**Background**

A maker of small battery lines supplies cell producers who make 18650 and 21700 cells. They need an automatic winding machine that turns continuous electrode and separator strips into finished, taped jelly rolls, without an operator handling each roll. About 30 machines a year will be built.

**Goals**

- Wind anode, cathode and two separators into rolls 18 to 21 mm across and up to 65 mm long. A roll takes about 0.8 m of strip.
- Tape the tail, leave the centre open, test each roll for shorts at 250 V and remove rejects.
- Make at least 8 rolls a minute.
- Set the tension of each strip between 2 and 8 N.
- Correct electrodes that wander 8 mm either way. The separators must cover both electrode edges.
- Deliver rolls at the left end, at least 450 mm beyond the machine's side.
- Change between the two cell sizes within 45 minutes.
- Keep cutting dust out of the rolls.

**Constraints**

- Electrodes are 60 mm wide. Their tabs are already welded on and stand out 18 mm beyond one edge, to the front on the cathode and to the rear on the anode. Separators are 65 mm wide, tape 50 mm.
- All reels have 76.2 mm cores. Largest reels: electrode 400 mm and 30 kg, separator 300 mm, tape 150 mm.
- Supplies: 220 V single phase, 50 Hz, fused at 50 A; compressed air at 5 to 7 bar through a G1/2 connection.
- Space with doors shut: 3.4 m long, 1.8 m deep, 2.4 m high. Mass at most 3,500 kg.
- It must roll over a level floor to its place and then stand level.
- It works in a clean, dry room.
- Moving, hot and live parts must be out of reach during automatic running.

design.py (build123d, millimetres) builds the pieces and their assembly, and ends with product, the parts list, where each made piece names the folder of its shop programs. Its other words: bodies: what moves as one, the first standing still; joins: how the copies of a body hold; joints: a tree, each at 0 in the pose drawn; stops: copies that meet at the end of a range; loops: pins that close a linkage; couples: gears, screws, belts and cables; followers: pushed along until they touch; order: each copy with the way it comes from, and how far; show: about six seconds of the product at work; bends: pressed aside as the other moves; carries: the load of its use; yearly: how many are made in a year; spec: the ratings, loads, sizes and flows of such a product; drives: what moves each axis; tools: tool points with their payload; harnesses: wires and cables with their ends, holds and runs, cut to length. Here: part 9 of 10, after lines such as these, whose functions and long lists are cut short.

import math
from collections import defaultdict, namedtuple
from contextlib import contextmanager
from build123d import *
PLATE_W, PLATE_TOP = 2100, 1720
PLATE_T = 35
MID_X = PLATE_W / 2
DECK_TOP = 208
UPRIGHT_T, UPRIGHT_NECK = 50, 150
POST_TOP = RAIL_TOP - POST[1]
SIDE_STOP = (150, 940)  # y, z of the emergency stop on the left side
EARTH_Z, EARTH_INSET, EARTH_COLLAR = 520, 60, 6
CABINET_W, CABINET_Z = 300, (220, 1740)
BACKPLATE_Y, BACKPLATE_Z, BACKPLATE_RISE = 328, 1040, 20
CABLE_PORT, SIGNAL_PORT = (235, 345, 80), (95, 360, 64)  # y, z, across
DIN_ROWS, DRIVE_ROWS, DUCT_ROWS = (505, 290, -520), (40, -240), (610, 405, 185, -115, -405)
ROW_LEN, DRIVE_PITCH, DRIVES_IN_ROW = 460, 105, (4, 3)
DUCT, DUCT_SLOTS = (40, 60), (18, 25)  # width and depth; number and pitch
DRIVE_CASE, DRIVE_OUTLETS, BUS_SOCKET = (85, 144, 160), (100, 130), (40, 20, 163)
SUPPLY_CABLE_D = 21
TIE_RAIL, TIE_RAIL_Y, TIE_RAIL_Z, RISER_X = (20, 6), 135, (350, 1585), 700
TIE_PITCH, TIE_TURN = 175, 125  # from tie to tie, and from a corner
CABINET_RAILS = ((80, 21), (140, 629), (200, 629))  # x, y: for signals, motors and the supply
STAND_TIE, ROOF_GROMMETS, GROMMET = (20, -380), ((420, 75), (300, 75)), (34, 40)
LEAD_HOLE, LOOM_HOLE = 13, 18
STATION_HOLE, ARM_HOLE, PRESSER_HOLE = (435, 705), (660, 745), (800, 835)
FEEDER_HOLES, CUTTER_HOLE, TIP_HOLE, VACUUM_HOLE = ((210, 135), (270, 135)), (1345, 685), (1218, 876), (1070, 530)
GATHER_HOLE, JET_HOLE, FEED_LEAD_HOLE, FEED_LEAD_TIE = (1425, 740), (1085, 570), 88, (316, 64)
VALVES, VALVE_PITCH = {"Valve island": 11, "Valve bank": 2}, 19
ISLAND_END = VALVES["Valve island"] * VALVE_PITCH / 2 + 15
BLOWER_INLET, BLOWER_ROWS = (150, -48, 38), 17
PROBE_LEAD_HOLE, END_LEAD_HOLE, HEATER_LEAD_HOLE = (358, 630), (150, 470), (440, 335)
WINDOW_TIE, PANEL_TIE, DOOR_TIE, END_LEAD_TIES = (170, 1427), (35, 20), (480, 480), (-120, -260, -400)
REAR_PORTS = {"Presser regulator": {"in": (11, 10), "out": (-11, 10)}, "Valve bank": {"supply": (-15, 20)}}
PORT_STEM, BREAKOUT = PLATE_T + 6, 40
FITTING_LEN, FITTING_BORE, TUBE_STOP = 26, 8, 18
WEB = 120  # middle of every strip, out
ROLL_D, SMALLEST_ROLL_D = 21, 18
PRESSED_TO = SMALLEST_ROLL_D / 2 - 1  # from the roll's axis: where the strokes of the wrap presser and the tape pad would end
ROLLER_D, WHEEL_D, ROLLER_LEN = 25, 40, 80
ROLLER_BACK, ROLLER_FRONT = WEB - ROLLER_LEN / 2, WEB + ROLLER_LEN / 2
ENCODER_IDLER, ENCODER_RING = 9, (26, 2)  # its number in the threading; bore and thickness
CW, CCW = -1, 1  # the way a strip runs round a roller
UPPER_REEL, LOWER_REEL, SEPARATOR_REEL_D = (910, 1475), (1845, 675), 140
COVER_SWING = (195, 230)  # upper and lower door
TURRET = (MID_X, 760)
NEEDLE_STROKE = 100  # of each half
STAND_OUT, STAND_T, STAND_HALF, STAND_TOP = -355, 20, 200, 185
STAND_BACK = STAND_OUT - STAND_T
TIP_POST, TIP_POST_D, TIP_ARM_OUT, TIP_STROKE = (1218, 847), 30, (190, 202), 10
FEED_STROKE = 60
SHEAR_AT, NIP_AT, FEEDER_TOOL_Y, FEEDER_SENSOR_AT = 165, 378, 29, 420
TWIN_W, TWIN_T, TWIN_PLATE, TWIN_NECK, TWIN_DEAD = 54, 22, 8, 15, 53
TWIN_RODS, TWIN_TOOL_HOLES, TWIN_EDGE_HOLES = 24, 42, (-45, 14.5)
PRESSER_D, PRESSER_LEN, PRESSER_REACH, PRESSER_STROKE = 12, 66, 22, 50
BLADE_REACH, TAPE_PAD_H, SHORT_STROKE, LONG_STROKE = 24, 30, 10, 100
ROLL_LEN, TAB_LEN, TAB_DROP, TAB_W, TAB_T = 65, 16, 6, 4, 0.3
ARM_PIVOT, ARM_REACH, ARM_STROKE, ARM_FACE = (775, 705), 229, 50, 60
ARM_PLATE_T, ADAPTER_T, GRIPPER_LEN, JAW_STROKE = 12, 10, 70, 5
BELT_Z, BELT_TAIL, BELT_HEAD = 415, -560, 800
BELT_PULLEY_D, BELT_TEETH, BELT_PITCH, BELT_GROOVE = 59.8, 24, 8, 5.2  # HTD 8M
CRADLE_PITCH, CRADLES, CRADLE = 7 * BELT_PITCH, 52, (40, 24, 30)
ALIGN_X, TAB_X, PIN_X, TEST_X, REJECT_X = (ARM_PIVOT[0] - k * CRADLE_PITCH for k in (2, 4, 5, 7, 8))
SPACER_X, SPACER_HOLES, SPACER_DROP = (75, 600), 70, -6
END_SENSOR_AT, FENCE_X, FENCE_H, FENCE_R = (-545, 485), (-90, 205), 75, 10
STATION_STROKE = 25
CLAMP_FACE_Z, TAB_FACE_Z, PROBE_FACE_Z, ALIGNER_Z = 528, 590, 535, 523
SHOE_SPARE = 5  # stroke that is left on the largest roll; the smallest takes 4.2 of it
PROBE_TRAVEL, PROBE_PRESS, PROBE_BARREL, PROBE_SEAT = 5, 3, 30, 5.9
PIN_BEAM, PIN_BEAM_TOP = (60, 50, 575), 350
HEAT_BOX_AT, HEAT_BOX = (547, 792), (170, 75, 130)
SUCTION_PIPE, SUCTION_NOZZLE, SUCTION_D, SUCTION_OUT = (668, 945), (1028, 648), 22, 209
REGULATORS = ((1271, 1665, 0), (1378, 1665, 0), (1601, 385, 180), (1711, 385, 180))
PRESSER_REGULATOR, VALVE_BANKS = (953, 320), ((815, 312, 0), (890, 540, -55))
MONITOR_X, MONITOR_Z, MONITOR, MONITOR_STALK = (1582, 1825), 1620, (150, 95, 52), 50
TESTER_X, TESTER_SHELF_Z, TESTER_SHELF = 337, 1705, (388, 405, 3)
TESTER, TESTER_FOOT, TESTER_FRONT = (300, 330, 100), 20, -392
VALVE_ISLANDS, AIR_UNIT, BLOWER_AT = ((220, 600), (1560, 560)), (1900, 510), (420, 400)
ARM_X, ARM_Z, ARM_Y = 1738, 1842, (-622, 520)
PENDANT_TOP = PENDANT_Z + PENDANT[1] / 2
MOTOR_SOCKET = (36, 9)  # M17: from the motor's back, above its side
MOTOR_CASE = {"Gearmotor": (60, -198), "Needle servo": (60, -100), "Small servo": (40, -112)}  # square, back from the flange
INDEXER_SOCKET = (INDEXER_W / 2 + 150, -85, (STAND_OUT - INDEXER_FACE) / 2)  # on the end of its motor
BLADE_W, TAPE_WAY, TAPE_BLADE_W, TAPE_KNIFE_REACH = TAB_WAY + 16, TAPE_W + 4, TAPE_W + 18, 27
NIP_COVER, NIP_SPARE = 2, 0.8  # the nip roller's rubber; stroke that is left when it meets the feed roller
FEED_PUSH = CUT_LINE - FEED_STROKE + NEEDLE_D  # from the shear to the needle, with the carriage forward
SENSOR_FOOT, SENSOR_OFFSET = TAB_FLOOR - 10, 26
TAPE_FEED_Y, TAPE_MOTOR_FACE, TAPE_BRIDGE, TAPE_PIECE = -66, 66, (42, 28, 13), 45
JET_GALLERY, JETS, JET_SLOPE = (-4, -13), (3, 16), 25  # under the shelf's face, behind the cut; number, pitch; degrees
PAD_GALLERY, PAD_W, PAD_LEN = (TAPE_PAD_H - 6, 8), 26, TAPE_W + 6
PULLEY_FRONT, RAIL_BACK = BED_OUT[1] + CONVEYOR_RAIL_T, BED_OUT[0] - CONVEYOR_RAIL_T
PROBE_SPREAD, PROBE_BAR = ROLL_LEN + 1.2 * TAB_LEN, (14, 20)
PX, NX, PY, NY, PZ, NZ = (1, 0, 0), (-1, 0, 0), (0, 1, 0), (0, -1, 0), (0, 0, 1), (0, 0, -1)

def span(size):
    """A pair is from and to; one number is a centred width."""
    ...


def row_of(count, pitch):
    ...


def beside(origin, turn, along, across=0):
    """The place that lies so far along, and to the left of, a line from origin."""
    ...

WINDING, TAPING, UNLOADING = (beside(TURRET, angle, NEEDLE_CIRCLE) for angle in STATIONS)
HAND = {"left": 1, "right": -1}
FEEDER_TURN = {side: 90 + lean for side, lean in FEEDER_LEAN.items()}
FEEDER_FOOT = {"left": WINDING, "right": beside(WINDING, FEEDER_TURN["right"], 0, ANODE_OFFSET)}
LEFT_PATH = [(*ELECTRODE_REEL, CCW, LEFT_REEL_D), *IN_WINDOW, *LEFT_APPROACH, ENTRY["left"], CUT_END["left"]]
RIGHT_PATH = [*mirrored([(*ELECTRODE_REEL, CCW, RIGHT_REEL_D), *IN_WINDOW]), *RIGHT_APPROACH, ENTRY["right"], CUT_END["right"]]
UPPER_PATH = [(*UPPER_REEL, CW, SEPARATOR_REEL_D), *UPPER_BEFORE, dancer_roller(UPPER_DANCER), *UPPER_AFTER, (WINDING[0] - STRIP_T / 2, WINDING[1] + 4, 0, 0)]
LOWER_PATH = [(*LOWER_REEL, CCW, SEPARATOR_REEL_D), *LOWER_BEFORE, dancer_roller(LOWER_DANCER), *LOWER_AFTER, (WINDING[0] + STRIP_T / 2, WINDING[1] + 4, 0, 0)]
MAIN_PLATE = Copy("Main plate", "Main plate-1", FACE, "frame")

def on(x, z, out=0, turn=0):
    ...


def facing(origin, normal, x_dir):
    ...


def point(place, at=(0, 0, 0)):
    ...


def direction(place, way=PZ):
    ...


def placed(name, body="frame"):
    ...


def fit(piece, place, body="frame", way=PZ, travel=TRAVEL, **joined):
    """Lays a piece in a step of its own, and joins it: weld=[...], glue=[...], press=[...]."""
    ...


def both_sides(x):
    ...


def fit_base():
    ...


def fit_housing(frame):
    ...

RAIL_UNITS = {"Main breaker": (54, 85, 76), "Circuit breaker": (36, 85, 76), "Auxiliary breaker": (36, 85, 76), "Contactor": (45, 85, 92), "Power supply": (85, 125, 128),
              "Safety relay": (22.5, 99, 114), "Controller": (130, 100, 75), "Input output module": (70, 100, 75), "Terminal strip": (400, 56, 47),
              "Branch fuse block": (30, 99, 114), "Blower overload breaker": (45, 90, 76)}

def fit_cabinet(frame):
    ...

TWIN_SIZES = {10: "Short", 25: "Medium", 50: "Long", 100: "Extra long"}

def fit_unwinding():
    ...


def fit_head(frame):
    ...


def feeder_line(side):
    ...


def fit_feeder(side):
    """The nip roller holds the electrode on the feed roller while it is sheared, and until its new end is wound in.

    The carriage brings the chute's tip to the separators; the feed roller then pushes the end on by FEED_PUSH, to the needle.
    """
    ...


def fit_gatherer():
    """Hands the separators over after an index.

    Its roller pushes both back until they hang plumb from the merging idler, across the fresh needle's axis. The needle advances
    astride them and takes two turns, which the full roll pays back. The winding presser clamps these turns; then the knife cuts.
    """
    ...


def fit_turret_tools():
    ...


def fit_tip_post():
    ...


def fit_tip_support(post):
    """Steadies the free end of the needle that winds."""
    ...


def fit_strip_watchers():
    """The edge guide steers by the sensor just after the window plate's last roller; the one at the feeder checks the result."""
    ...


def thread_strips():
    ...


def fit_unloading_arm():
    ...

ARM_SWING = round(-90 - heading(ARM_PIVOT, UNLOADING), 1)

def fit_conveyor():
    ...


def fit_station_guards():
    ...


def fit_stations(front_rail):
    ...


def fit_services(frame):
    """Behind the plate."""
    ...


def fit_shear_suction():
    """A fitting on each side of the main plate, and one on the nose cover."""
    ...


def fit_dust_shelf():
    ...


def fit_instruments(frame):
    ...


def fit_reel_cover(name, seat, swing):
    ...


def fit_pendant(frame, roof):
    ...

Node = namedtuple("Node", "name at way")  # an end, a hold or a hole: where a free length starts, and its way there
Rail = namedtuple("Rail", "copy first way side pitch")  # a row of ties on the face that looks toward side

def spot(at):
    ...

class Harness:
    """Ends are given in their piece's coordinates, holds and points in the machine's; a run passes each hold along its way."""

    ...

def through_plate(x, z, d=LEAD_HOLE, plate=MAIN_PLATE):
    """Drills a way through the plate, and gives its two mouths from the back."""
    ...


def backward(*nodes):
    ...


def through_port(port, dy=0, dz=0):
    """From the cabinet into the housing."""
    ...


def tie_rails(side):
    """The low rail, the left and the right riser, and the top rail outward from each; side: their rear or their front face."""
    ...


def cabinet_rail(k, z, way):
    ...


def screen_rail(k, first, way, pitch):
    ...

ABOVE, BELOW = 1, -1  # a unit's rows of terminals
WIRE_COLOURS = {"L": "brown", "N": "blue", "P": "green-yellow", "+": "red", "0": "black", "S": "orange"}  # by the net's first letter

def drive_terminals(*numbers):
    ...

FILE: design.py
# Nets, mm2, amps, and the terminals that they link in turn
MAINS_LINKS = [
    (("L2", "N2"), 10, 29, [("Main breaker-1", BELOW), ("Contactor-1", ABOVE)]),
    (("L2", "N2"), 10, 2.5, [("Contactor-1", ABOVE), ("Auxiliary breaker-1", ABOVE)]),
    (("L3", "N3"), 10, 29, [("Contactor-1", BELOW), ("Auxiliary breaker-2", ABOVE), ("Circuit breaker-2", ABOVE), ("Circuit breaker-1", ABOVE)]),
    (("L4", "N4"), 2.5, 10, [("Circuit breaker-1", BELOW), *drive_terminals(4, 3, 2, 1)]),
    (("L5", "N5"), 4, 13, [("Circuit breaker-2", BELOW), *drive_terminals(7, 6, 5)]),
    (("L6", "N6"), 1.5, 2.5, [("Auxiliary breaker-1", BELOW), ("Power supply-1", ABOVE)]),
    (("L7", "N7"), 1.5, 6, [("Auxiliary breaker-2", BELOW), ("Blower overload breaker-1", ABOVE), ("Terminal strip-1", ABOVE)]),
    (("L9", "N9"), 1.5, 5, [("Blower overload breaker-1", BELOW), ("Terminal strip-1", ABOVE)]),
    *(((f"PE{k}",), 2.5 if k <= DRIVES_IN_ROW[0] else 4, 0, [("Terminal strip-1", ABOVE), *drive_terminals(k)]) for k in range(1, sum(DRIVES_IN_ROW) + 1)),
    (("PE8",), 1.5, 0, [("Terminal strip-1", ABOVE), ("Power supply-1", ABOVE)]),
]
CONTROLS = [(unit, ABOVE) for unit in (*(f"Input output module-{k}" for k in (3, 2, 1)), "Controller-1", "Safety relay-1")]
BRANCHES = [(CONTROLS[k], amps) for k, amps in ((0, 1.7), (1, 1.25), (2, 0.5), (3, 0.85), (3, 1.75), (3, 1.05), (4, 0.6))]
CONTROL_AMPS = round(sum(amps for _, amps in BRANCHES), 1)
CONTROL_LINKS = [
    (("+24V",), 1.5, CONTROL_AMPS, [("Power supply-1", BELOW), ("Branch fuse block-1", BELOW)]),
    *(((f"+24V branch {k}",), 0.5, amps, [("Branch fuse block-1", BELOW), unit]) for k, (unit, amps) in enumerate(BRANCHES, 1)),
    (("0V",), 1.5, CONTROL_AMPS, [("Power supply-1", BELOW), *CONTROLS]),
    (("+24V drives", "0V drives"), 1, 4, [("Power supply-1", BELOW), *drive_terminals(4, 3, 2, 1, 5, 6, 7)]),
    (("STO1", "STO2"), 0.75, 0.2, [("Safety relay-1", BELOW), *drive_terminals(4, 3, 2, 1, 5, 6, 7)]),
    (("+24V coil", "0V coil"), 0.75, 0.3, [("Safety relay-1", BELOW), ("Contactor-1", BELOW)]),
]

def lay_in_ducts(name, links, depth, way):
    """Single wires, so far above the backplate; they pass from duct to duct at the rear (way 1) or at the front."""
    with Harness(name) as loom:
        ends, pins, taps = {}, defaultdict(dict), defaultdict(list)
        for unit, row in dict.fromkeys(terminal for *_, terminals in links for terminal in terminals):
            piece = placed(unit).piece
            _, height, deep = RAIL_UNITS.get(piece, (0, DRIVE_CASE[1], 0))
            at = (0, row * height / 2, depth + (deep - 70) * (deep > 100))
            ends[unit, row] = end = loom.end(unit, "ferrule", at, (0, row, 0), PX, "above" if row == ABOVE else "below",
                                             pitch=18 if "breaker" in piece else {"Safety relay": 5, "Branch fuse block": 3.5}.get(piece, 8))
            taps[min(range(len(DUCT_ROWS)), key=lambda k: abs(BACKPLATE_Z + DUCT_ROWS[k] - end.at.Z))].append(end)
        for nets, mm2, amps, terminals in links:
            for net in nets:
                for a, b in zip(terminals, terminals[1:]):
                    loom.wire(net, ends[a], ends[b], mm2, WIRE_COLOURS[net[0]], amps, [pins[end].setdefault(net, len(pins[end]) + 1) for end in (a, b)])
        spine = []
        for k in sorted(taps):
            duct, trunk = placed(f"Wiring duct-{k + 1}"), []
            for end in sorted(taps[k], key=lambda end: way * end.at.Y):
                slot = min(row_of(*DUCT_SLOTS), key=lambda u: abs(BACKPLATE_Y + u - end.at.Y))
                _, y, z = point(duct.place, (slot, -end.way.Z * (DUCT[0] / 2 - 4), 0))
                entry = [end, (end.at.X, y, z)]
                middle = point(duct.place, (slot + way * DUCT[0] / 2, 0, depth))
                if not trunk:
                    trunk = [*entry, middle]
                    continue
                if trunk[0].at != Vector(middle):
                    inside = {"in": duct.name} if len(trunk) == 1 else {}
                    trunk = [loom.run(*trunk, loom.hold(middle, (0, way, 0)), dressed=True, **inside)]
                loom.run(*entry, *trunk, dressed=True)
            if len(taps[k]) == 1:
                trunk = [loom.run(*trunk, loom.hold(point(duct.place, (way * (ROW_LEN / 2 - 20), 0, depth)), (0, way, 0)), dressed=True)]
            trunk.append(point(duct.place, (way * (ROW_LEN / 2 + 5), 0, depth)))
            corner = point(duct.place, (way * (ROW_LEN / 2 + 22), -DUCT[0], depth))
            if k == max(taps):
                loom.run(*spine, Vector(corner) + (0, 0, 2 * DUCT[0]), *trunk[::-1], dressed=True, cover="spiral")
            elif spine:
                fork = loom.run(*trunk, loom.hold(corner, NZ), dressed=True)
                spine = [loom.run(*spine, fork, dressed=True, cover="spiral")]
            else:
                spine = [*trunk, corner]


def earth_ring(loom, k, out):
    return loom.end(f"Earth stud-{k}", "ring M6", (0, 0, EARTH_COLLAR), out, PZ)


def lay_supply():
    rail, poles = cabinet_rail(2, EARTH_Z + TIE_PITCH, PZ), ((1, "L"), (2, "N"))
    with Harness("Supply cable", "sleeve") as loom:
        works = loom.end("Supply gland-1", "open", (0, 0, 40), NZ, port="outside")
        gland = loom.hold(point(placed("Supply gland-1").place, (0, 0, 27)), PZ, by="Supply gland-1")
        cores, switch = loom.end("Supply gland-1", "strip", (0, 0, -30), NZ), loom.end("Main switch-1", "ferrule", (0, -7.5, -42), NY, PZ, pitch=14)
        loom.ends[cores.name] = {"by": "strip", "at": spot(cores.at), "along": list(PZ)}
        stud = earth_ring(loom, 4, NY)
        loom.cable("3x16 rubber cable", SUPPLY_CABLE_D, works, cores,
                   cores=[[net, f"{pin}", f"{pin}", WIRE_COLOURS[net[0]], 45 * (pin < 3)] for pin, net in (*poles, (3, "PE"))])
        for pin, net in poles:
            loom.wire(net, cores, switch, 16, WIRE_COLOURS[net], 45, (pin, pin))
        loom.wire("PE", cores, stud, 16, WIRE_COLOURS["P"], 0, (3, 1))
        loom.run(works, gland, *backward(cores))
        loom.run(cores, stud, slack=40)
        loom.run(cores, loom.tie(rail, 0), cover="sleeve")
        loom.spur(rail, switch, ahead=100, cover="sleeve")
    with Harness("Main switch lead") as loom:
        switch = loom.end("Main switch-1", "ferrule", (0, 7.5, -42), PY, PZ, pitch=14)
        breaker = loom.end("Main breaker-1", "ferrule", (0, RAIL_UNITS["Main breaker"][1] / 2, 56), PY, PX, pitch=18)
        for pin, net in poles:
            loom.wire(f"{net}1", switch, breaker, 16, WIRE_COLOURS[net], 45, (pin, pin))
        duct, slot = placed("Wiring duct-1"), BACKPLATE_Y + row_of(*DUCT_SLOTS)[2]
        entry, leaving = (loom.hold(point(duct.place, (u, 8, 46)), NY) for u in (ROW_LEN / 2 - 10, slot - BACKPLATE_Y + 35))
        z = entry.at.Z + DUCT[0]
        loom.run(switch, (switch.at.X, switch.at.Y, z), (entry.at.X, switch.at.Y - 15, z), (entry.at.X, switch.at.Y - 15, entry.at.Z), entry,
                 slack=-28, dressed=True, cover="sleeve")  # the wide bends cut the corners
        loom.run(entry, leaving, dressed=True, **{"in": duct.name})
        loom.run(leaving, (entry.at.X, slot, entry.at.Z), (entry.at.X, slot, entry.at.Z - 38), breaker.at + (0, 0, 8), breaker, slack=-10, dressed=True, cover="sleeve")


def lay_earth_leads():
    with Harness("Frame earth") as loom:
        cabinet, frame = earth_ring(loom, 4, NX), earth_ring(loom, 3, NX)
        strip = loom.end("Terminal strip-1", "ferrule", (185, -RAIL_UNITS["Terminal strip"][1] / 2, 20), NY, PX, pitch=12)
        loom.wire("PE", cabinet, strip, 16, WIRE_COLOURS["P"], 0)
        loom.wire("PE", strip, frame, 16, WIRE_COLOURS["P"], 0, (2, 1))
        loom.run(cabinet, cabinet.at + (-150, 0, 0), strip.at + (0, 90, -40), strip.at + (0, 0, -40), strip, dressed=True)
        loom.run(strip, *through_port(CABLE_PORT, 26, 20), frame.at + (-25, -50, 10), frame)
    for name, post, door, way in (("Cabinet", 5, 6, (-1, -1, 0)), ("Left rear", 1, 7, (1, -1, 0)), ("Right rear", 2, 8, (-1, -1, 0))):
        with Harness(f"{name} door strap") as loom:
            upward = [PY if direction(placed(f"Earth stud-{k}").place, PY)[2] > 0 else NY for k in (post, door)]
            low, high = earth_ring(loom, post, upward[0]), earth_ring(loom, door, upward[1])
            loom.wire("PE", low, high, 4, "green-yellow flex", 0)
            loom.run(low, (low.at + high.at) / 2 + Vector(way) * 15 + (0, 0, 95), high)


def lay_bus():
    """Patch leads from the controller through all drives."""
    sockets = [("Controller-1", (0, -18, RAIL_UNITS["Controller"][2]))]
    sockets += [(f"Servo drive-{k}", (u, *BUS_SOCKET[1:])) for k in (1, 2, 3, 4, 7, 6, 5) for u in span(BUS_SOCKET[0])[::1 if k <= DRIVES_IN_ROW[0] else -1]]
    for k, ends in enumerate(zip(sockets[::2], sockets[1::2])):
        with Harness(f"Bus lead {k + 1}") as loom:
            a, b = (loom.end(unit, "RJ45", at, PZ, PX) for unit, at in ends)
            loom.cable("Cat6 green", 5.5, a, b, amps=0.1)
            middle = (a.at + b.at) / 2
            loom.run(a, (b.at.X + 40, middle.Y, middle.Z), b)


# ---------------------------------------------------------------- Cables to motors, heater, tester, blower and fans

MOTORS = [*(f"{motor}-{k}" for motor in ("Gearmotor", "Small servo") for k in (1, 2, 3, 4)),
          *(f"Needle servo-{k}" for k in (1, 2, 3)), "Indexer-1", "Gearmotor-5", "Gearmotor-6"]  # two to a drive


def through_roof(k):
    return Node(None, placed(f"Roof grommet-{k}").place.position, Vector(PZ))


def mains_lead(loom, k, load, amps, circuit=7):
    """From the terminal strip's lower row, whose terminals are bridged in threes."""
    strip = loom.end("Terminal strip-1", "ferrule", (130 - 36 * k, -RAIL_UNITS["Terminal strip"][1] / 2, 28), NY, PX, f"X{k + 1}", pitch=6)
    cores = [[net, f"{pin}", f"{pin}", WIRE_COLOURS[net[0]], amps * (pin < 3)] for pin, net in enumerate((f"L{circuit}", f"N{circuit}", "PE"), 1)]
    loom.cable("3x1 flex cable", 6.3, strip, load, cores=cores)
    return strip


def lay_power_cables():
    low, left, right, top, _ = tie_rails(PY)
    riser, plug = cabinet_rail(1, 480, PZ)._replace(pitch=145), {}
    with Harness("Power cables", after="@pendant") as loom:
        fork = loom.hold((PLATE_W + 110, CABLE_PORT[0] + 110, CABLE_PORT[1] - 10), PY)
        loom.run(*backward(fork), *through_port(CABLE_PORT, -5), loom.tie(low, 0), cover="ties")
        loom.run(fork, loom.tie(riser, 0), cover="ties")
        rows = [screen_rail(2, 135, NY, DRIVE_PITCH), screen_rail(3, 185, NY, DRIVE_PITCH)]
        for row in rows:
            loom.spur(riser, loom.tie(row, 0), ahead=100, cover="ties")
        for k, motor in enumerate(MOTORS):
            if motor == "Indexer-1":
                plug[motor] = loom.end(motor, "M17", INDEXER_SOCKET, PX)
            else:
                square, back = MOTOR_CASE[placed(motor).piece]
                plug[motor] = loom.end(motor, "M17", (0, square / 2 + MOTOR_SOCKET[1], back + MOTOR_SOCKET[0]), PY)
            outlet = loom.end(f"Servo drive-{k // 2 + 1}", "Mini-Fit 2x5", (0, -DRIVE_CASE[1] / 2 - 4, DRIVE_OUTLETS[k % 2]), NY, PX, "AB"[k % 2])
            loom.cable("orange 4x0.5 screened flex servo cable with encoder and brake pairs", 8, outlet, plug[motor], amps=4.5 if motor == "Indexer-1" else 2.8)
            loom.spur(riser if k // 2 == 3 else rows[k // 8], outlet, ahead=150 if k // 2 == 3 else 60)
        for rail in (left, right):
            loom.spur(low, loom.tie(rail, 0), cover="ties")
        loom.spur(left, loom.tie(top, 0), ahead=100, cover="ties")
        for motor, rail, bow in (("Gearmotor-1", left, (150, 0, 90)), ("Gearmotor-2", right, (-150, 0, 90)), ("Gearmotor-3", left, (-70, 0, 60)),
                                 ("Gearmotor-4", right, (-170, 50, 70)), ("Gearmotor-6", low, (55, 0, 50)),
                                 ("Small servo-1", left, (-20, 70, -80)), ("Small servo-2", right, (20, 70, -80)),
                                 ("Small servo-3", left, (40, -90, 90)), ("Small servo-4", right, (-200, -40, 100))):
            loom.spur(rail, plug[motor].at + bow, plug[motor], ahead=130)
        loom.spur(left, *(plug["Gearmotor-5"].at + bow for bow in ((-100, -30, -10), (-50, -15, 52))), plug["Gearmotor-5"])
        loom.spur(low, plug["Indexer-1"], ahead=150)
        stand = loom.hold((MID_X, -STAND_BACK, TURRET[1] + STAND_TIE[1]), PZ, PY, tie="Head stand-1")
        loom.spur(low, stand.at + (260, -20, -100), stand.at + (90, 40, -100), stand, ahead=150, cover="ties")
        for k in (1, 2):
            loom.run(stand, plug[f"Needle servo-{k}"])
        loom.run(stand, plug["Needle servo-3"].at + (-45, 30, -110), plug["Needle servo-3"])

        blower, heater = loom.end("Dust blower-1", "screw", (70, -40, 222), NY, PX, pitch=5), loom.end("Heater box-1", "screw", (0, 0, 0), NZ, PX, pitch=4)
        tester = loom.end("Tester-1", "C13", (60, 10, -TESTER[1]), NZ, PX)
        fan = loom.end("Filter fan-2", "spring", (60, 40, -50), PX, PY, pitch=5)
        for k, load in enumerate(((blower, 5, 9), (heater, 0.5), (tester, 0.2), (fan, 0.1))):
            loom.run(fork, mains_lead(loom, k, *load))
        loom.spur(low, blower)
        loom.spur(left, through_plate(*HEAT_BOX_AT, LOOM_HOLE)[0], heater)
        loom.spur(top, fan, ahead=150)
        roof = loom.spur(top, (through_roof(1).at.X + 50, TIE_RAIL_Y, TIE_RAIL_Z[1] - 35), through_roof(1), loom.hold(through_roof(1).at + (0, 0, 40), PZ))
        loom.run(roof, tester)
        terminals = loom.end("Tester-1", "M12 4", (110, 10, -TESTER[1]), NZ, port="output", fitted_in_place=True)
        loom.run(roof, terminals)
        post = loom.hold((TEST_X - TWIN_T / 2, -55, PROBE_FACE_Z - TWIN_EDGE_HOLES[0] + 12), NY, NX, tie="Tall post-6")
        loom.spur(left, (STATION_HOLE[0], PLATE_T + 50, PROBE_LEAD_HOLE[1]), *through_plate(*PROBE_LEAD_HOLE), post, cover="sleeve")
        bar = loom.hold((TEST_X - PROBE_BAR[1] / 2, -WEB, PROBE_FACE_Z - PROBE_BAR[0] / 2), NZ, NX, tie="Probe bar-1")
        loom.run(post, bar.at + (-22, 5, 50), bar, cover="sleeve")
        for k, colour in enumerate(("red", "black"), 1):
            probe = loom.end(f"Test probe-{k}", "solder", (-3, 0, 19), NX)
            loom.run(bar, (bar.at + probe.at) / 2 + (-12, 0, -14), probe)
            loom.wire(f"TEST{k}", terminals, probe, 0.5, f"{colour} silicone 600 V", 0.01, (k, 1))
    with Harness("Cabinet fan lead") as loom:
        fan = loom.end("Filter fan-1", "spring", (60, -40, -50), PX, PY, pitch=5)
        x, y = CABINET_RAILS[2]
        wall = loom.hold((PLATE_W + x + TIE_RAIL[0] / 2, y, CABINET_Z[0] + 110), PZ, PX, tie="Cabinet tie rail-3")
        door = loom.anchor("cabinet door")
        strip = mains_lead(loom, 4, fan, 0.1)
        loom.run(strip, strip.at + (50, 60, -230), wall.at + (15, -90, -60), wall)
        loom.run(wall, door, slack=100)
        loom.run(door, fan)

    with Harness("Pin heater lead") as loom:
        heater, couple_lead = (loom.end("Pin heater-1", "lead", (-5.5, 0, z), NX, port=port) for z, port in ((6, "element"), (13, "thermocouple")))
        mouth, power = socket_under(loom, "Heater box-1", (-30, 0, 0), by="M12 power 3", port="power", keyed="S-coded, 630 V", fitted_in_place=True)
        hole, sensing = socket_under(loom, "Heater box-1", (-45, -22, 0), by="M8 3", port="thermocouple", fitted_in_place=True)
        cores = [[net, f"{pin}", f"{pin}", WIRE_COLOURS[net[0]], 0.5 * (pin < 3)] for pin, net in enumerate(("L8", "N8", "PE"), 1)]
        loom.cable("3x0.75 silicone flex cable", 6, power, heater, cores=cores)
        loom.cable("2x0.22 screened PTFE flex extension cable, type K", 3, sensing, couple_lead, cores=[["TC+", "1", "1", "green", 0], ["TC-", "3", "2", "white", 0]])
        clips = [on_plate(loom, power.at.X, z, NZ) for z in (580, 450)]
        beam = [loom.taped("Pin beam-1", (PIN_X - PIN_BEAM[0] / 2, -WEB, PIN_BEAM_TOP - 40), NY, NX), loom.anchor("hot pin")]
        loom.run(power, mouth.at + (0, 50, -70), clips[0])
        loom.run(sensing, hole.at + (0, 35, -55), clips[0])
        loom.run(*clips, *through_plate(*HEATER_LEAD_HOLE, LOOM_HOLE), *beam, cover="ties")
        loom.run(beam[-1], heater, slack=14)
        loom.run(beam[-1], couple_lead, slack=18)


# ---------------------------------------------------------------- Cables to sensors, valves, buttons and instruments

CORE_COLOURS = ("brown", "blue", "black", "white", "grey", "pink", "green", "yellow", "red", "violet", "orange")
M12_PINS = (1, 3, 4, 2)  # IEC 60947-5-2: plus, minus, first and second signal
SUPPLIED, SWITCHED = ("+24V", "0V"), ("+24V", "pressed")
SENSED, LINKED, SERIAL = (*SUPPLIED, "signal"), (*SUPPLIED, "IO-Link"), (*SUPPLIED, "A", "B")


def socket_under(loom, unit, at=(0, 0, 0), plate=MAIN_PLATE, by="M8 4", **more):
    """A cable or hose that leaves a unit straight back through the plate; gives the hole's rear mouth and the end."""
    end = loom.end(unit, by, at, NZ, **more)
    return through_plate(end.at.X, end.at.Z, LEAD_HOLE if end.at.Y < -10 else LOOM_HOLE, plate)[0], end


def fork_in_plate(loom, x, z, d):
    """Where a bundle comes through the plate and parts."""
    back, front = through_plate(x, z, d)
    return back, loom.hold(front.at + front.way * 10, NY)


def lay_fibres():
    for k in (1, 2):
        with Harness(f"Strip fibre {k}") as loom:
            amplifier, head = loom.end(f"Amplifier bank-{k}", "lead", (5.5, 38, 34), PY), loom.end(f"Fibre head-{k}", "lead", (0, 8, 20), NY)
            loom.cable("black plastic fibre", 2.2, amplifier, loom.run(amplifier, head))


def lay_signal_cables():
    low, *rails = tie_rails(NY)
    risers, tops, cabinet, screen = rails[:2], rails[2:], cabinet_rail(0, 520, PZ), screen_rail(1, -205, PY, 75)
    with Harness("Signal cables", after="@pendant") as loom:
        taken = defaultdict(int)

        def socket(unit, at, port="", row=PX):
            return loom.end(unit, "pluggable 3.81 2x16", (*at, RAIL_UNITS[placed(unit).piece][2]), PZ, row, port, keyed="coding pins", fitted_in_place=True)

        def connect(plug, unit, nets, screened=False):
            pins = M12_PINS if loom.ends[unit.name]["by"].startswith("M") else range(1, len(nets) + 1)
            cores = [[net if net in SUPPLIED else f"{unit.name} {net}", f"{taken[plug.name] + k}", f"{pin}", colour, 0.75 if net in SUPPLIED else 0.1]
                     for k, (net, pin, colour) in enumerate(zip(nets, pins, CORE_COLOURS), 1)]
            taken[plug.name] += len(nets)
            loom.cable(f"{len(nets)}x0.25 {'screened ' * screened}flex cable", 7.2 if len(nets) > 4 else 5 if screened else 4.4, plug, unit, cores=cores)

        def barrel(unit):
            return loom.end(unit, "M12 4", (0, 0, -70), NZ, keyed="label")

        def contacts(k):
            return loom.end(f"Button housing-{k}", "screw", (0, 0, -34), NZ, PX, pitch=3.5)

        inputs, analogue, outputs = (socket(f"Input output module-{k}", (0, 20)) for k in (1, 2, 3))
        counters, panel, safety = socket("Controller-1", (-33, 20), "X1"), socket("Controller-1", (33, 20), "X2"), socket("Safety relay-1", (0, 0), row=PY)
        loom.run(*backward(loom.tie(cabinet, 0)), *through_port(SIGNAL_PORT), loom.tie(low, 0), cover="ties")
        loom.spur(cabinet, loom.tie(screen, 0), cover="ties")
        for plug in (inputs, analogue, outputs, panel):
            loom.spur(screen, plug.at + (50, -10, -55), plug, cover="spiral")
        loom.spur(cabinet, counters.at + (40, -50, -25), counters, cover="spiral")
        loom.spur(screen, safety.at + (45, 0, -110), safety, cover="spiral")
        connect(panel, loom.spur(cabinet, loom.end("Tower base-1", "M8 4", (0, 0, 0), NZ)), ("red", "0V", "amber", "green"))
        for button in map(contacts, (3, 4)):
            connect(safety, loom.run(*backward(loom.tie(cabinet, 3)), button.at + (-22, 50, -85), button.at + (0, 68, -25), button), SWITCHED)

        for k, (side, hand), riser, top in zip((1, 2), HAND.items(), risers, tops):
            loom.spur(low, loom.tie(riser, 0), cover="ties")
            loom.spur(riser, loom.tie(top, 0), ahead=100, cover="ties")
            connect(inputs, loom.spur(riser, barrel(f"Feeder home switch-{k}"), slack=15), SENSED)
            feed, line = loom.end(f"Feed motor-{k}", "spring", (-14, -7 * hand, -42), NX, PZ, pitch=3.5), feeder_line(side)
            clip = loom.anchor(f"{side} feed motor")
            hole = through_plate(*beside(FEEDER_FOOT[side], FEEDER_TURN[side], NIP_AT - FEED_STROKE / 2, -hand * FEED_LEAD_HOLE))
            bow = (hole[1].at + clip.at) / 2 + (0, -FEED_LEAD_HOLE, 0)
            connect(outputs, loom.spur(riser, hole[0].at + (-hand * 60, 70, -20), *hole, bow, clip, feed), (*SUPPLIED, "step", "way"))
            home = barrel(f"Guide home switch-{k}")
            connect(inputs, loom.spur(riser, (riser.first[0] - hand * 70, TIE_RAIL_Y + 10, home.at.Z - 140), home.at + (hand * 60, -15, -80), home), SENSED)
            connect(analogue, loom.spur(riser, *socket_under(loom, f"Amplifier bank-{k}", (hand * 25, 0, 0))), (*SUPPLIED, "strip"))
            door = barrel(f"Door switch-{k}")
            connect(safety, loom.spur(riser, (riser.first[0] - hand * 70, TIE_RAIL_Y + 10, door.at.Z - 120), door), (*SUPPLIED, "channel 1", "channel 2"))
            button = contacts(k)
            connect(panel, loom.spur(top, button.at + (0, 90, 130), through_plate(button.at.X, button.at.Z, LOOM_HOLE)[0], button), SWITCHED)
            island = loom.end(f"Valve island-{k}", "M12 4", (ISLAND_END, 0, 11), PX)
            connect(outputs, loom.spur(low, island, ahead=150), LINKED)

            window = placed(f"{side.capitalize()} window plate-1")
            clip = loom.anchor(f"{side} guide")
            loom.spur(top, clip.at + (-hand * 50, 40, 65), clip, ahead=100, cover="spiral")
            for n in (2 * k - 1, 2 * k):
                connect(inputs, loom.run(clip, *socket_under(loom, f"Tab sensor-{n}", plate=window, keyed="label"), slack=15), SENSED)
            head = socket_under(loom, f"Encoder head-{k}", (0, -18, ROLLER_BACK - ENCODER_RING[1] - 12.5), window, fitted_in_place=True)
            connect(counters, loom.run(clip, *head), SERIAL, True)
            connect(analogue, loom.run(clip, barrel(f"Dancer sensor-{k}")), SENSED, True)

            sensors, line = (loom.end(f"Monitor-{k}", "screw", (-MONITOR[0] / 2 - 22, v, MONITOR[2] / 2), NX, PZ, port, pitch=2)
                             for v, port in zip(span(44), ("sensors", "line")))
            fork = loom.spur((risers[1], tops[1])[k - 1], *fork_in_plate(loom, line.at.X - 38, MONITOR_Z - 65, 16), ahead=100)
            loom.run(fork, sensors, cover="spiral")
            connect(counters, loom.run(fork, line), SERIAL, True)
            for n in (2 * k - 1, 2 * k):
                mouth, lead = socket_under(loom, f"Edge sensor-{n}", (0, SENSOR_OFFSET + 10, 0), keyed="label", fitted_in_place=True)
                connect(sensors, loom.spur(riser, mouth.at + (hand * 5, 80, -35), mouth, lead, ahead=160 if n % 2 else 100), SENSED)

        right = risers[1]
        connect(inputs, loom.spur(right, barrel("Index switch-1")), SENSED)
        upper, lower = barrel("Dancer sensor-3"), barrel("Dancer sensor-4")
        connect(analogue, loom.spur(right, upper.at + (60, 85, -10), upper.at + (-40, 40, -5), upper), SENSED, True)
        connect(analogue, loom.spur(right, lower.at + (-30, 65, 40), lower.at + (38, 30, 15), lower), SENSED, True)
        for k, bow in ((1, (110, 100, -110)), (2, (-60, 95, 0))):
            mouth, lead = socket_under(loom, f"Ioniser-{k}", (0, -8, 0))
            connect(panel, loom.spur(right, mouth.at + bow, mouth, lead), SUPPLIED)
            connect(outputs, loom.spur(low, *socket_under(loom, f"Valve bank-{k}", (15, 20, 0))), LINKED)
        for first, rail in ((1, right), (3, low)):
            plugs = [loom.end(f"Tension regulator-{k}", "screw", (0, 66, 32), PY, PX, pitch=2) for k in (first, first + 1)]
            between = (plugs[0].at + plugs[1].at) / 2
            fork = loom.spur(rail, *fork_in_plate(loom, between.X, TIE_RAIL_Z[rail is right], 14), ahead=100)
            for plug in plugs:
                connect(analogue, loom.run(fork, (between + plug.at) / 2 + plug.way * 28, plug), (*SUPPLIED, "set"))
        connect(safety, loom.spur(low, loom.end("Air service unit-1", "M8 3", (56, 65, 55), PZ), slack=40), ("dump valve", "0V"))
        stepper = loom.end("Feed motor-3", "spring", (-14, 0, -40), NX, PY, pitch=3.5)
        hole = stepper.at.X + 10, stepper.at.Z - 35
        connect(counters, loom.spur(low, (hole[0] - 25, PLATE_T + 25, hole[1] - 185), on_plate(loom, hole[0], hole[1] - 110, PZ), *through_plate(*hole), stepper),
                (*SUPPLIED, "step", "way"))
        handler = loom.end("Tester-1", "D-sub 9", (ROOF_GROMMETS[1][0] - TESTER_X, 10, -TESTER[1]), NZ, PX, fitted_in_place=True)
        connect(counters, loom.spur(tops[0], through_roof(2), handler), ("start", "0V", "pass", "fail"))
        clips = [loom.hold((x, -RAIL_BACK, BELT_Z), NX, PY, tie="Back rail-1") for x in END_LEAD_TIES]
        end = loom.end("End sensor-1", "M8 4", (17, END_SENSOR_AT[1] - BELT_Z, 8), PX, fitted_in_place=True)
        connect(inputs, loom.spur(low, *through_plate(*END_LEAD_HOLE), (SPACER_X[0], -15, END_LEAD_HOLE[1] - 5), (0, -12, BELT_Z + 35), *clips, end.at + (55, 15, -30), end), SENSED)

        y, z = SIDE_STOP
        clips = [loom.taped("Upright-1", (UPRIGHT_T, y - 60, z - drop), PZ, PX) for drop in (460, 300, 140)]
        connect(safety, loom.spur(low, *clips, Node(None, Vector(UPRIGHT_T, y, z), Vector(NX)), contacts(5)), ("test 1", "channel 1", "test 2", "channel 2"))

        (front, rear), bend = ARM_Y, 40
        arm = [Node(None, Vector(ARM_X, y, z), Vector(way)) for y, z, way in (
            (rear, POST_TOP + 15, PZ), (rear, ARM_Z - bend, PZ), (rear - bend, ARM_Z, NY), (front + bend, ARM_Z, NY), (front, ARM_Z - bend, NZ), (front, PENDANT_TOP, NZ))]
        back = placed("Touch panel-1").place * facing((*PANEL_TIE, -36), NZ, NY)
        clip = loom.spur(tops[1], (ARM_X - 90, TIE_RAIL_Y, TIE_RAIL_Z[1] - 35), *arm, loom.saddled("Touch panel-1", back), cover="braid")
        connect(panel, loom.run(clip, loom.end("Touch panel-1", "pluggable 3.81 4", (-60, -70, -36), NZ, PX), slack=25), SERIAL, True)
        for k in (6, 7, 8):
            button = contacts(k)
            connect(panel, loom.run(clip, clip.at + (50, 30, -45), button, slack=10), SWITCHED)
        connect(safety, loom.run(clip, contacts(9), slack=15), ("test 1", "channel 1", "test 2", "channel 2"))


# ---------------------------------------------------------------- Air and suction hoses

HOSE_BORES = {4: 2.5, 6: 4, 8: 5.5, 12: 8, 14: 11}


def hose(loom, d, a, b, pins=(1, 1), colour="white"):
    loom.cable(f"{colour} PU hose {d}x{HOSE_BORES[d]}", d, a, b, cores=[[f"air {len(loom.cables) + 1}", *map(str, pins), colour]])


def on_plate(loom, x, z, way):
    return loom.taped(MAIN_PLATE.name, (x, PLATE_T, z), way, PY)


Actuator = namedtuple("Actuator", "ports switch")


def valve_ports(loom, unit, k, row=-6):
    return loom.end(unit, "fitting", (row_of(VALVES[placed(unit).piece], VALVE_PITCH)[k], row, 62), PZ, PY, f"valve {k + 1}", pitch=20)


def pushed_into(loom, fitting):
    return loom.end(fitting, "fitting", (0, 0, FITTING_LEN), PZ, deep=TUBE_STOP)


def rear_port(loom, unit, port, **more):
    end = loom.end(unit, "fitting", (*REAR_PORTS[placed(unit).piece][port], -PORT_STEM), NZ, port=port, **more)
    through_plate(end.at.X, end.at.Z)
    return end


def actuator(loom, cylinder, ports, out, row, pitch, switch):
    return Actuator(loom.end(cylinder, "fitting", ports, out, row, pitch=pitch), loom.end(cylinder, "M5 4", switch, out, port="switch"))


def twin_end(cylinder):
    return -TWIN_NECK - TWIN_DEAD - next(stroke for stroke, size in TWIN_SIZES.items() if cylinder.startswith(size))


def straight_ends(loom, cylinder):
    end = twin_end(cylinder)
    return actuator(loom, cylinder, (end - 13, 0, 0), NX, PZ, TWIN_RODS, (end, TWIN_T / 2 + 2, TWIN_RODS / 2))


def elbow_ends(loom, cylinder):
    """The flow controls are turned toward the switch's side."""
    end = twin_end(cylinder)
    return actuator(loom, cylinder, (end - 8, 5, 0), PY, PZ, TWIN_RODS, (end + 3, TWIN_T / 2 + 3.5, TWIN_RODS / 2))


def shifter_ends(loom, cylinder, toward):
    """Its end lies against the plate, so it is fed through the ports in its narrow side."""
    side, x = math.copysign(1, direction(placed(cylinder).place.inverse(), toward)[2]), 10 - TWIN_DEAD - LONG_STROKE
    return actuator(loom, cylinder, (x, 0, side * TWIN_W / 2), (0, 0, side), PX, TWIN_RODS, (x, TWIN_T / 2 + 4, TWIN_RODS / 2 + 2 * side))


def feed(loom, cylinder, *way, slack=0):
    """Both hoses and the switch's lead in one spiral wrap."""
    ports, switch = cylinder
    loom.run(*way, ports, slack=slack, cover="spiral")
    fork = loom.breakout(max((switch.at - ports.at).dot(ports.way) + 30, BREAKOUT))
    loom.run(fork, switch, slack=2)
    return cylinder


def switch_lead(loom, inputs, switch, k=0):
    nets = (*SUPPLIED, f"{switch.name} in", f"{switch.name} out")
    loom.cable("grey 4x0.14 flex cable", 2.9, inputs, switch,
               cores=[[net, f"{len(nets) * k + pin}", f"{pin}", colour, 0.05] for pin, (net, colour) in enumerate(zip(nets, CORE_COLOURS), 1)])


def gathered(loom, valve, gather):
    aside_of = gather.at - gather.way * 50 - valve.at
    loom.run(valve, valve.at + valve.way * 24 + Vector(aside_of.X, 0, aside_of.Z) / 2, gather)
    return valve


def work_from(loom, unit, gather, cylinders, terminals=((0, -30, 11), NY, PX)):
    """A pair of hoses from one valve after another; the switches' leads end on a row of terminals."""
    inputs = loom.end(unit, "spring", *terminals, "inputs", pitch=2)
    loom.run(inputs, gather, cover="ties")
    for k, (ports, switch) in enumerate(cylinders):
        valve = gathered(loom, valve_ports(loom, unit, k), gather)
        for pin in (1, 2):
            hose(loom, 4, valve, ports, (pin, pin))
        switch_lead(loom, inputs, switch, k)


def feeder_hoses(loom, start, side, first):
    """To its shear and its nip."""
    holes = [beside(FEEDER_FOOT[side], FEEDER_TURN[side], along, HAND[side] * across) for along, across in FEEDER_HOLES]
    return [feed(loom, elbow_ends(loom, f"Short cylinder-{k}"), start, *through_plate(*hole), slack=slack)
            for k, (hole, slack) in enumerate(zip(holes, (35, 10)), first)]


def lay_island_hoses():
    with Harness("Left island hoses") as loom:
        gather = on_plate(loom, STATION_HOLE[0] - 80, STATION_HOLE[1] - 15, PX)
        onward = loom.run(gather, loom.anchor("arm"), cover="spiral")
        stations = loom.run(gather, *fork_in_plate(loom, *STATION_HOLE, LOOM_HOLE), slack=15, cover="spiral")
        fed = [feed(loom, ends(loom, f"Medium cylinder-{k}"), stations, slack=5) for k, ends in enumerate((straight_ends, elbow_ends, straight_ends), 2)]
        fed.append(feed(loom, straight_ends(loom, "Long cylinder-1"), onward, *through_plate(*PRESSER_HOLE, LOOM_HOLE)))
        upper = loom.run(onward, loom.anchor("left feeder"), cover="spiral")
        fed += feeder_hoses(loom, upper, "left", 1)
        hook = shifter_ends(loom, "Extra long cylinder-2", PZ)
        fed.append(feed(loom, hook, upper, hook.ports.at + (-80, 0, 135)))
        puller = shifter_ends(loom, "Extra long cylinder-3", NZ)
        fed.append(feed(loom, puller, onward, on_plate(loom, ARM_PIVOT[0], ARM_PIVOT[1] - 120, PX), puller.ports.at + (-20, -5, -95)))
        clip = loom.anchor("gripper")
        loom.run(onward, *through_plate(*ARM_HOLE, LOOM_HOLE), clip.at + (-60, 0, -65), clip, cover="spiral")
        reach = straight_ends(loom, "Long cylinder-3")
        fed.append(feed(loom, reach, clip, clip.at + (-75, -20, 75)))
        gripper = actuator(loom, "Gripper-1", (24 - GRIPPER_LEN, 6, -15), NZ, PX, 12, (9 - GRIPPER_LEN, 6, -15))
        fed.append(feed(loom, gripper, clip, slack=35))
        work_from(loom, "Valve island-1", gather, fed)
    with Harness("Reject hoses") as loom:
        valve = valve_ports(loom, "Valve island-1", len(fed))
        for pin, z in enumerate((-7, -47 - LONG_STROKE), 1):
            port = loom.end("Reject cylinder-1", "fitting", (0, 20, z), PY, port=f"port {pin}")
            hose(loom, 4, valve, loom.run(valve, valve.at + (5, 28, -25), port), (pin, 1))
    with Harness("Reject switch lead") as loom:
        inputs = loom.end("Valve island-1", "spring", (ISLAND_END - 7, 30, 11), PY, PZ, "input", pitch=2)
        switch_lead(loom, inputs, loom.run(inputs, inputs.at + (45, 25, -60), loom.end("Reject cylinder-1", "lead", (9, 0, -60), PX, port="switch")))
    with Harness("Right island hoses") as loom:
        gather = on_plate(loom, CUTTER_HOLE[0] + 85, CUTTER_HOLE[1] - 45, NX)
        onward = loom.run(gather, loom.anchor("right feeder"), cover="spiral")
        cutter = loom.run(gather, *fork_in_plate(loom, *CUTTER_HOLE, LOOM_HOLE), slack=15, cover="spiral")
        fed = [feed(loom, elbow_ends(loom, cylinder), cutter, slack=5) for cylinder in ("Extra long cylinder-4", "Long cylinder-2")]
        fed += feeder_hoses(loom, onward, "right", 3)
        fed.append(feed(loom, shifter_ends(loom, "Extra long cylinder-1", PX), onward))
        tip = actuator(loom, "Tip cylinder-1", (-14.5, 0, 25), NX, PZ, 16, (-14.5, 9, 25))
        post = loom.hold((TIP_POST[0], -WEB, TIP_POST[1] + TIP_POST_D / 2), NY, PZ, tie="Tip post-1")
        fed.append(feed(loom, tip, onward, *through_plate(*TIP_HOLE), post, (TIP_HOLE[0] - 25, -TIP_ARM_OUT[1] - 5, TIP_HOLE[1] - 5), slack=5))
        fed.append(feed(loom, straight_ends(loom, "Extra long cylinder-7"), gather, *through_plate(*GATHER_HOLE), slack=15))
        work_from(loom, "Valve island-2", gather, fed)
        ejector, pad_port = valve_ports(loom, "Valve island-2", len(fed), -16), loom.end("Tape pad-1", "fitting", (*PAD_GALLERY, PAD_LEN / 2), PZ)
        clip = loom.run(gather, loom.anchor("tape pad"), cover="ties")
        loom.run(clip, *through_plate(*VACUUM_HOLE), pad_port.at + (-45, -45, -15), pad_port, slack=40)
        hose(loom, 4, gathered(loom, ejector, gather), pad_port)
        blow, jets = valve_ports(loom, "Valve island-2", len(fed) + 1, -16), loom.end("Tape guide-1", "fitting", (*JET_GALLERY, WEB + (TAPE_WAY - 1) / 2), PZ)
        loom.run(clip, *through_plate(*JET_HOLE), jets.at + (-45, -55, -20), jets)
        hose(loom, 4, gathered(loom, blow, gather), jets)


def lay_bank_hoses():
    half = VALVE_PITCH + 15
    with Harness("Conveyor hoses", after="@pendant") as loom:
        x, z, _ = VALVE_BANKS[0]
        gather = loom.taped(MAIN_PLATE.name, (x - 125, 0, z), NX, NY)
        beam = [loom.taped("Pin beam-1", (PIN_X + PIN_BEAM[0] / 2, y, PIN_BEAM_TOP - 30), NY, PX) for y in (-100, -220, -400)]
        pin, aligner = elbow_ends(loom, "Extra long cylinder-6"), elbow_ends(loom, "Medium cylinder-1")
        feed(loom, pin, gather, *beam, pin.ports.at + (34, 45, -100))
        top = aligner.ports.at
        feed(loom, aligner, gather, (top.X + 5, -30, BELT_Z - 45), top + (62, 15, -20), top + (40, 5, 85))
        work_from(loom, "Valve bank-1", gather, [pin, aligner], ((-half, 12, 11), NX, PY))
    with Harness("Tape hoses") as loom:
        x, z, _ = VALVE_BANKS[1]
        gather = loom.taped(MAIN_PLATE.name, (x + 130, 0, z - 80), PX, NY)
        lift, knife = elbow_ends(loom, "Extra long cylinder-5"), straight_ends(loom, "Short cylinder-5")
        work_from(loom, "Valve bank-2", gather, [feed(loom, lift, gather), feed(loom, knife, gather, knife.ports.at + (-15, 55, -65))], ((half, 12, 11), PX, PY))


def lay_air_lines():
    unit, edge, low, high = "Air service unit-1", PLATE_W - UPRIGHT_T - 25, TIE_RAIL_Z[0] + 40, POST_TOP

    def regulator(loom, k, port):
        return socket_under(loom, f"Tension regulator-{k}", (12 if port == "in" else -12, -40, 3), by="fitting", port=port)

    def island(loom, k):
        return loom.end(f"Valve island-{k}", "fitting", (-ISLAND_END, 0, 11), NX, PY, "supply", pitch=24)

    with Harness("Air inlet hose") as loom:
        inlet = pushed_into(loom, "Inlet fitting-1")
        service = loom.end(unit, "fitting", (-68, 0, 66), PZ)
        hose(loom, 12, inlet, loom.run(inlet, service), colour="blue")
    with Harness("Lower air supply") as loom:
        outlet = loom.end(unit, "fitting", (60, -28, 36), NY, PZ, "lower outlets", pitch=8)
        clips = [on_plate(loom, x, low, NX) for x in range(AIR_UNIT[0] - 150, PRESSER_REGULATOR[0], -TIE_PITCH)]
        loom.run(outlet, *clips, cover="ties")
        onward = [on_plate(loom, x, low - 32, NX) for x in range(BELT_HEAD + 60, VALVE_ISLANDS[0][0], -TIE_PITCH)]
        into, reduced = rear_port(loom, "Presser regulator-1", "in"), rear_port(loom, "Presser regulator-1", "out", row=PX, pitch=7)  # a three-way branch
        loom.run(reduced, reduced.at + (-28, 30, 12), onward[0])
        far, near = island(loom, 1), island(loom, 2)
        loom.run(clips[-1], *onward, far.at + (-42, 10, -60), far, cover="ties")
        loom.run(clips[1], near.at + (-35, 10, -60), near)
        small = [loom.run(clips[-1], into, slack=15), *(loom.run(clips[0], *regulator(loom, k, "in"), slack=20) for k in (3, 4)),
                 loom.run(clips[-1], rear_port(loom, "Valve bank-1", "supply"), slack=20)]
        for pin, (d, end) in enumerate([(8, far), (8, near), *((6, end) for end in small)], 1):
            hose(loom, d, outlet, end, (pin, 1), "blue")
        # The valves of both pressers and of the tape unit have a pressure zone of their own: 1 bar, 40 N
        zone = [on_plate(loom, x, low + 40, PX) for x in range(PRESSER_REGULATOR[0] + 130, VALVE_ISLANDS[1][0] - 200, TIE_PITCH)]
        wrap = loom.end("Valve island-2", "fitting", (-ISLAND_END, 22, 11), NX, port="zone")
        loom.run(reduced, reduced.at + (20, 55, 60), *zone, wrap, slack=5)
        tape = loom.run(reduced, reduced.at + (-10, 50, 70), rear_port(loom, "Valve bank-2", "supply"), slack=10)
        for end, pins in ((far, (1, 2)), (tape, (2, 1)), (wrap, (3, 1))):
            hose(loom, 6, reduced, end, pins, "blue")
    with Harness("Upper air supply") as loom:
        outlet = loom.end(unit, "fitting", (-72, 28, 11), PY, PX, "upper outlets", pitch=12)
        rising = [on_plate(loom, outlet.at.X, z, PZ) for z in range(AIR_UNIT[1] + 120, high - 60, TIE_PITCH)]
        clip = loom.run(outlet, *rising, *(on_plate(loom, x, high, NX) for x in range(edge - 200, REGULATORS[1][0] + 60, -TIE_PITCH)), cover="ties")
        for k in (1, 2):
            hose(loom, 6, outlet, loom.run(clip, *regulator(loom, k, "in"), slack=20), (k, 1), "blue")
    for k, dancer, clips, ties in ((1, 1, [], range(REGULATORS[0][0] - 170, RISER_X + 100, -140)), (2, 3, [(REGULATORS[0][0], high - 40, NZ)], []), (3, 4, [], []),
                                   (4, 2, [(AIR_UNIT[0], low - 40, PX), *((edge, z, PZ) for z in range(AIR_UNIT[1], WINDOW_TIE[1], TIE_PITCH))], [edge - 130])):
        with Harness(f"Dancer hose {k}") as loom:
            mouth, outlet = regulator(loom, k, "out")
            way = [on_plate(loom, *clip) for clip in clips]
            way += [loom.hold((x, TIE_RAIL_Y, TIE_RAIL_Z[1] - TIE_RAIL[0] / 2), NX, NZ, tie="Long tie rail-2") for x in ties]
            port = loom.end(f"Dancer cylinder-{dancer}", "fitting", (0, 20, -47 - STATION_STROKE), PY)
            under = [way[0].at + (85, -25, -12)] if ties and not clips else []
            hose(loom, 4, outlet, loom.run(outlet, *backward(mouth), *under, *way, port), colour="blue")
    lay_island_hoses()
    lay_bank_hoses()


def lay_suction_hoses():
    """The blower's upper row of inlets serves the suction pipe and the left dust head and shear, its lower row the right ones."""
    edges = [Rail(f"Rising tie rail-{k}", (x - hand * TIE_RAIL[0] / 2, TIE_RAIL_Y, SUCTION_PIPE[1]), PZ, (-hand, 0, 0), TIE_PITCH)
             for k, x, hand in zip((1, 2), both_sides(RISER_X), HAND.values())]

    def branches(loom, inlet, *ports):
        for pin, (k, start, bow) in enumerate(ports, 1):
            stub = pushed_into(loom, f"Suction fitting-{k}")
            hose(loom, 14, inlet, loom.run(start, stub.at + bow, stub), (pin, 1), "black")

    with Harness("Left suction hoses") as loom:
        inlet = loom.end("Dust blower-1", "fitting", Vector(BLOWER_INLET) + (0, 0, BLOWER_ROWS), PX, PY, deep=TUBE_STOP, pitch=20)
        fork = loom.run(inlet, inlet.at + (90, -25, 120), loom.hold((SUCTION_PIPE[0], CABLE_PORT[0], TURRET[1]), PZ), cover="ties")
        branches(loom, inlet, (3, fork, (-30, 85, -85)), (1, loom.run(fork, loom.tie(edges[0], 0)), (-30, 85, -85)), (4, fork, (10, 110, -60)))
    with Harness("Right suction hoses") as loom:
        inlet = loom.end("Dust blower-1", "fitting", BLOWER_INLET, PX, PY, deep=TUBE_STOP, pitch=20)
        deck = [loom.taped("Deck-1", (x, CABLE_PORT[0], DECK_TOP), PX, PZ) for x in (MID_X - STAND_HALF, MID_X, MID_X + STAND_HALF, PLATE_W - RISER_X)]
        fork = loom.run(inlet, *deck, deck[-1].at + (110, 80, 200), loom.hold(deck[-1].at + (40, 50, 550), PZ), cover="ties")
        branches(loom, inlet, (2, loom.run(fork, loom.tie(edges[1], 0)), (30, 85, -85)), (7, fork, (-10, 110, -60)))
    for side, k in zip(HAND, (5, 8)):
        with Harness(f"{side.capitalize()} shear hose", after="@pendant") as loom:
            plate, nose = (pushed_into(loom, f"Suction fitting-{n}") for n in (k, k + 1))
            hose(loom, 14, plate, loom.run(plate, nose, slack=30))

def lay_wiring():
    lay_supply()
    lay_in_ducts("Mains wiring", MAINS_LINKS, 22, 1)
    lay_in_ducts("Control wiring", CONTROL_LINKS, 46, -1)
    lay_earth_leads()
    lay_bus()
    lay_power_cables()
    lay_signal_cables()
    lay_fibres()
    lay_air_lines()
    lay_suction_hoses()


# ---------------------------------------------------------------- The machine, in its order of assembly

FRAME = fit_base()
STEADY_POST = fit_tip_post()
fit_head(FRAME)
fit_feeder("left")
fit_feeder("right")
fit_turret_tools()
fit_dust_shelf()
fit_unwinding()
fit_strip_watchers()
fit("Jelly roll", on(*TAPING, WEB), "needle 2")
fit_tip_support(STEADY_POST)
fit_unloading_arm()
fit_stations(fit_conveyor())
fit_gatherer()
fit_services(FRAME)
fit_instruments(FRAME)
fit_shear_suction()
fit_cabinet(FRAME)
fit_pendant(FRAME, fit_housing(FRAME))
fit_station_guards()
fit_reel_cover("upper cover door", on(*UPPER_REEL), COVER_SWING[0])
fit_reel_cover("lower cover door", on(*LOWER_REEL, 0, 180), COVER_SWING[1])
thread_strips()
lay_wiring()


def both(name, value):
    return {f"{side} {name}": value for side in HAND}


def paying_out(length):
    """The reels' and measuring wheels' angles for so much strip."""
    wheels = {f"{side} reel": path[0] for side, path in zip(("left", "right", "upper", "lower"), (LEFT_PATH, RIGHT_PATH, UPPER_PATH, LOWER_PATH))}
    wheels |= {f"{side} idler {k}": idler for side, path in zip(HAND, (LEFT_PATH, RIGHT_PATH)) for k, idler in enumerate(path) if idler[3] == WHEEL_D}
    return {name: round(way * math.degrees(2 * length / d)) for name, (_, _, way, d) in wheels.items()}


PULLED = ("needle puller", "needle 3 lead", "needle 3 trail")  # the trail bar slides on the lead bar, and so stands still
DANCING = [f"{side} dancer piston" for side in (*HAND, "upper", "lower")]
AT_CONVEYOR = {**dict.fromkeys(("roll clamp", "rounding shoe"), STATION_STROKE - SHOE_SPARE), "aligner": -STATION_STROKE,
               "probes": STATION_STROKE, **dict.fromkeys(("probe 1", "probe 2"), PROBE_PRESS + 1.5 * TAB_T)}
ON_ROLL = {name: stroke - ROLL_D / 2 + PRESSED_TO for name, stroke in (("wrap presser", PRESSER_STROKE), ("tape pad", LONG_STROKE))}


def feeding(length):
    return round(math.degrees(2 * length / ROLLER_D))


SHOW = [
    {"move": {**both("nip", SHORT_STROKE - NIP_SPARE), **both("feeder", FEED_STROKE), **paying_out(FEED_STROKE), "winding presser": PRESSER_STROKE - 1,
              "tape feed": feeding(TAPE_PIECE)}, "seconds": 0.4},
    {"move": {**{f"{side} feed roller": hand * feeding(FEED_PUSH) for side, hand in HAND.items()}, **paying_out(FEED_STROKE + FEED_PUSH),
              "needle 1": CW * 360, "tape knife": SHORT_STROKE, **dict.fromkeys(PULLED, NEEDLE_STROKE)}, "seconds": 0.7},
    {"move": {**both("nip", 0), **both("guide", 6), **dict.fromkeys(DANCING, -4), **paying_out(800), "winding presser": 0, "needle 1": CW * 2160,
              "needle 2": CW * 360, "tape knife": 0, **ON_ROLL, "trail puller": NEEDLE_STROKE, "needle 3 trail": 0}, "seconds": 1.4, "steady": True},
    {"move": {**both("nip", SHORT_STROKE - NIP_SPARE), **both("shear", SHORT_STROKE), "arm reach": ARM_STROKE, **dict.fromkeys(ON_ROLL, 0)},
     "seconds": 0.4},
    {"move": {**both("shear", 0), **both("feeder", 0), **both("guide", 0), **dict.fromkeys(DANCING, 0), "arm reach": 0, **AT_CONVEYOR},
     "seconds": 0.6},
    {"move": {"arm": ARM_SWING, **dict.fromkeys(PULLED, 0), "trail puller": 0, "hot pin": LONG_STROKE, "reject": LONG_STROKE, "tip support": TIP_STROKE},
     "seconds": 0.7},
    {"move": {"arm reach": ARM_STROKE, "turret": -120, "hot pin": 0, "reject": 0}, "seconds": 0.8},
    {"move": {"gatherer": LONG_STROKE, "tip support": 0, "arm reach": 0, **dict.fromkeys(AT_CONVEYOR, 0)}, "seconds": 0.4},
    {"move": {"winding presser": PRESSER_STROKE - 1, "needle 3": CW * 720, "separator knife": LONG_STROKE}, "seconds": 0.4},
    {"move": {"gatherer": 0, "separator knife": 0, "arm": 0, "conveyor": 360 * CRADLE_PITCH / BELT_PITCH / BELT_TEETH}, "seconds": 0.7},
]
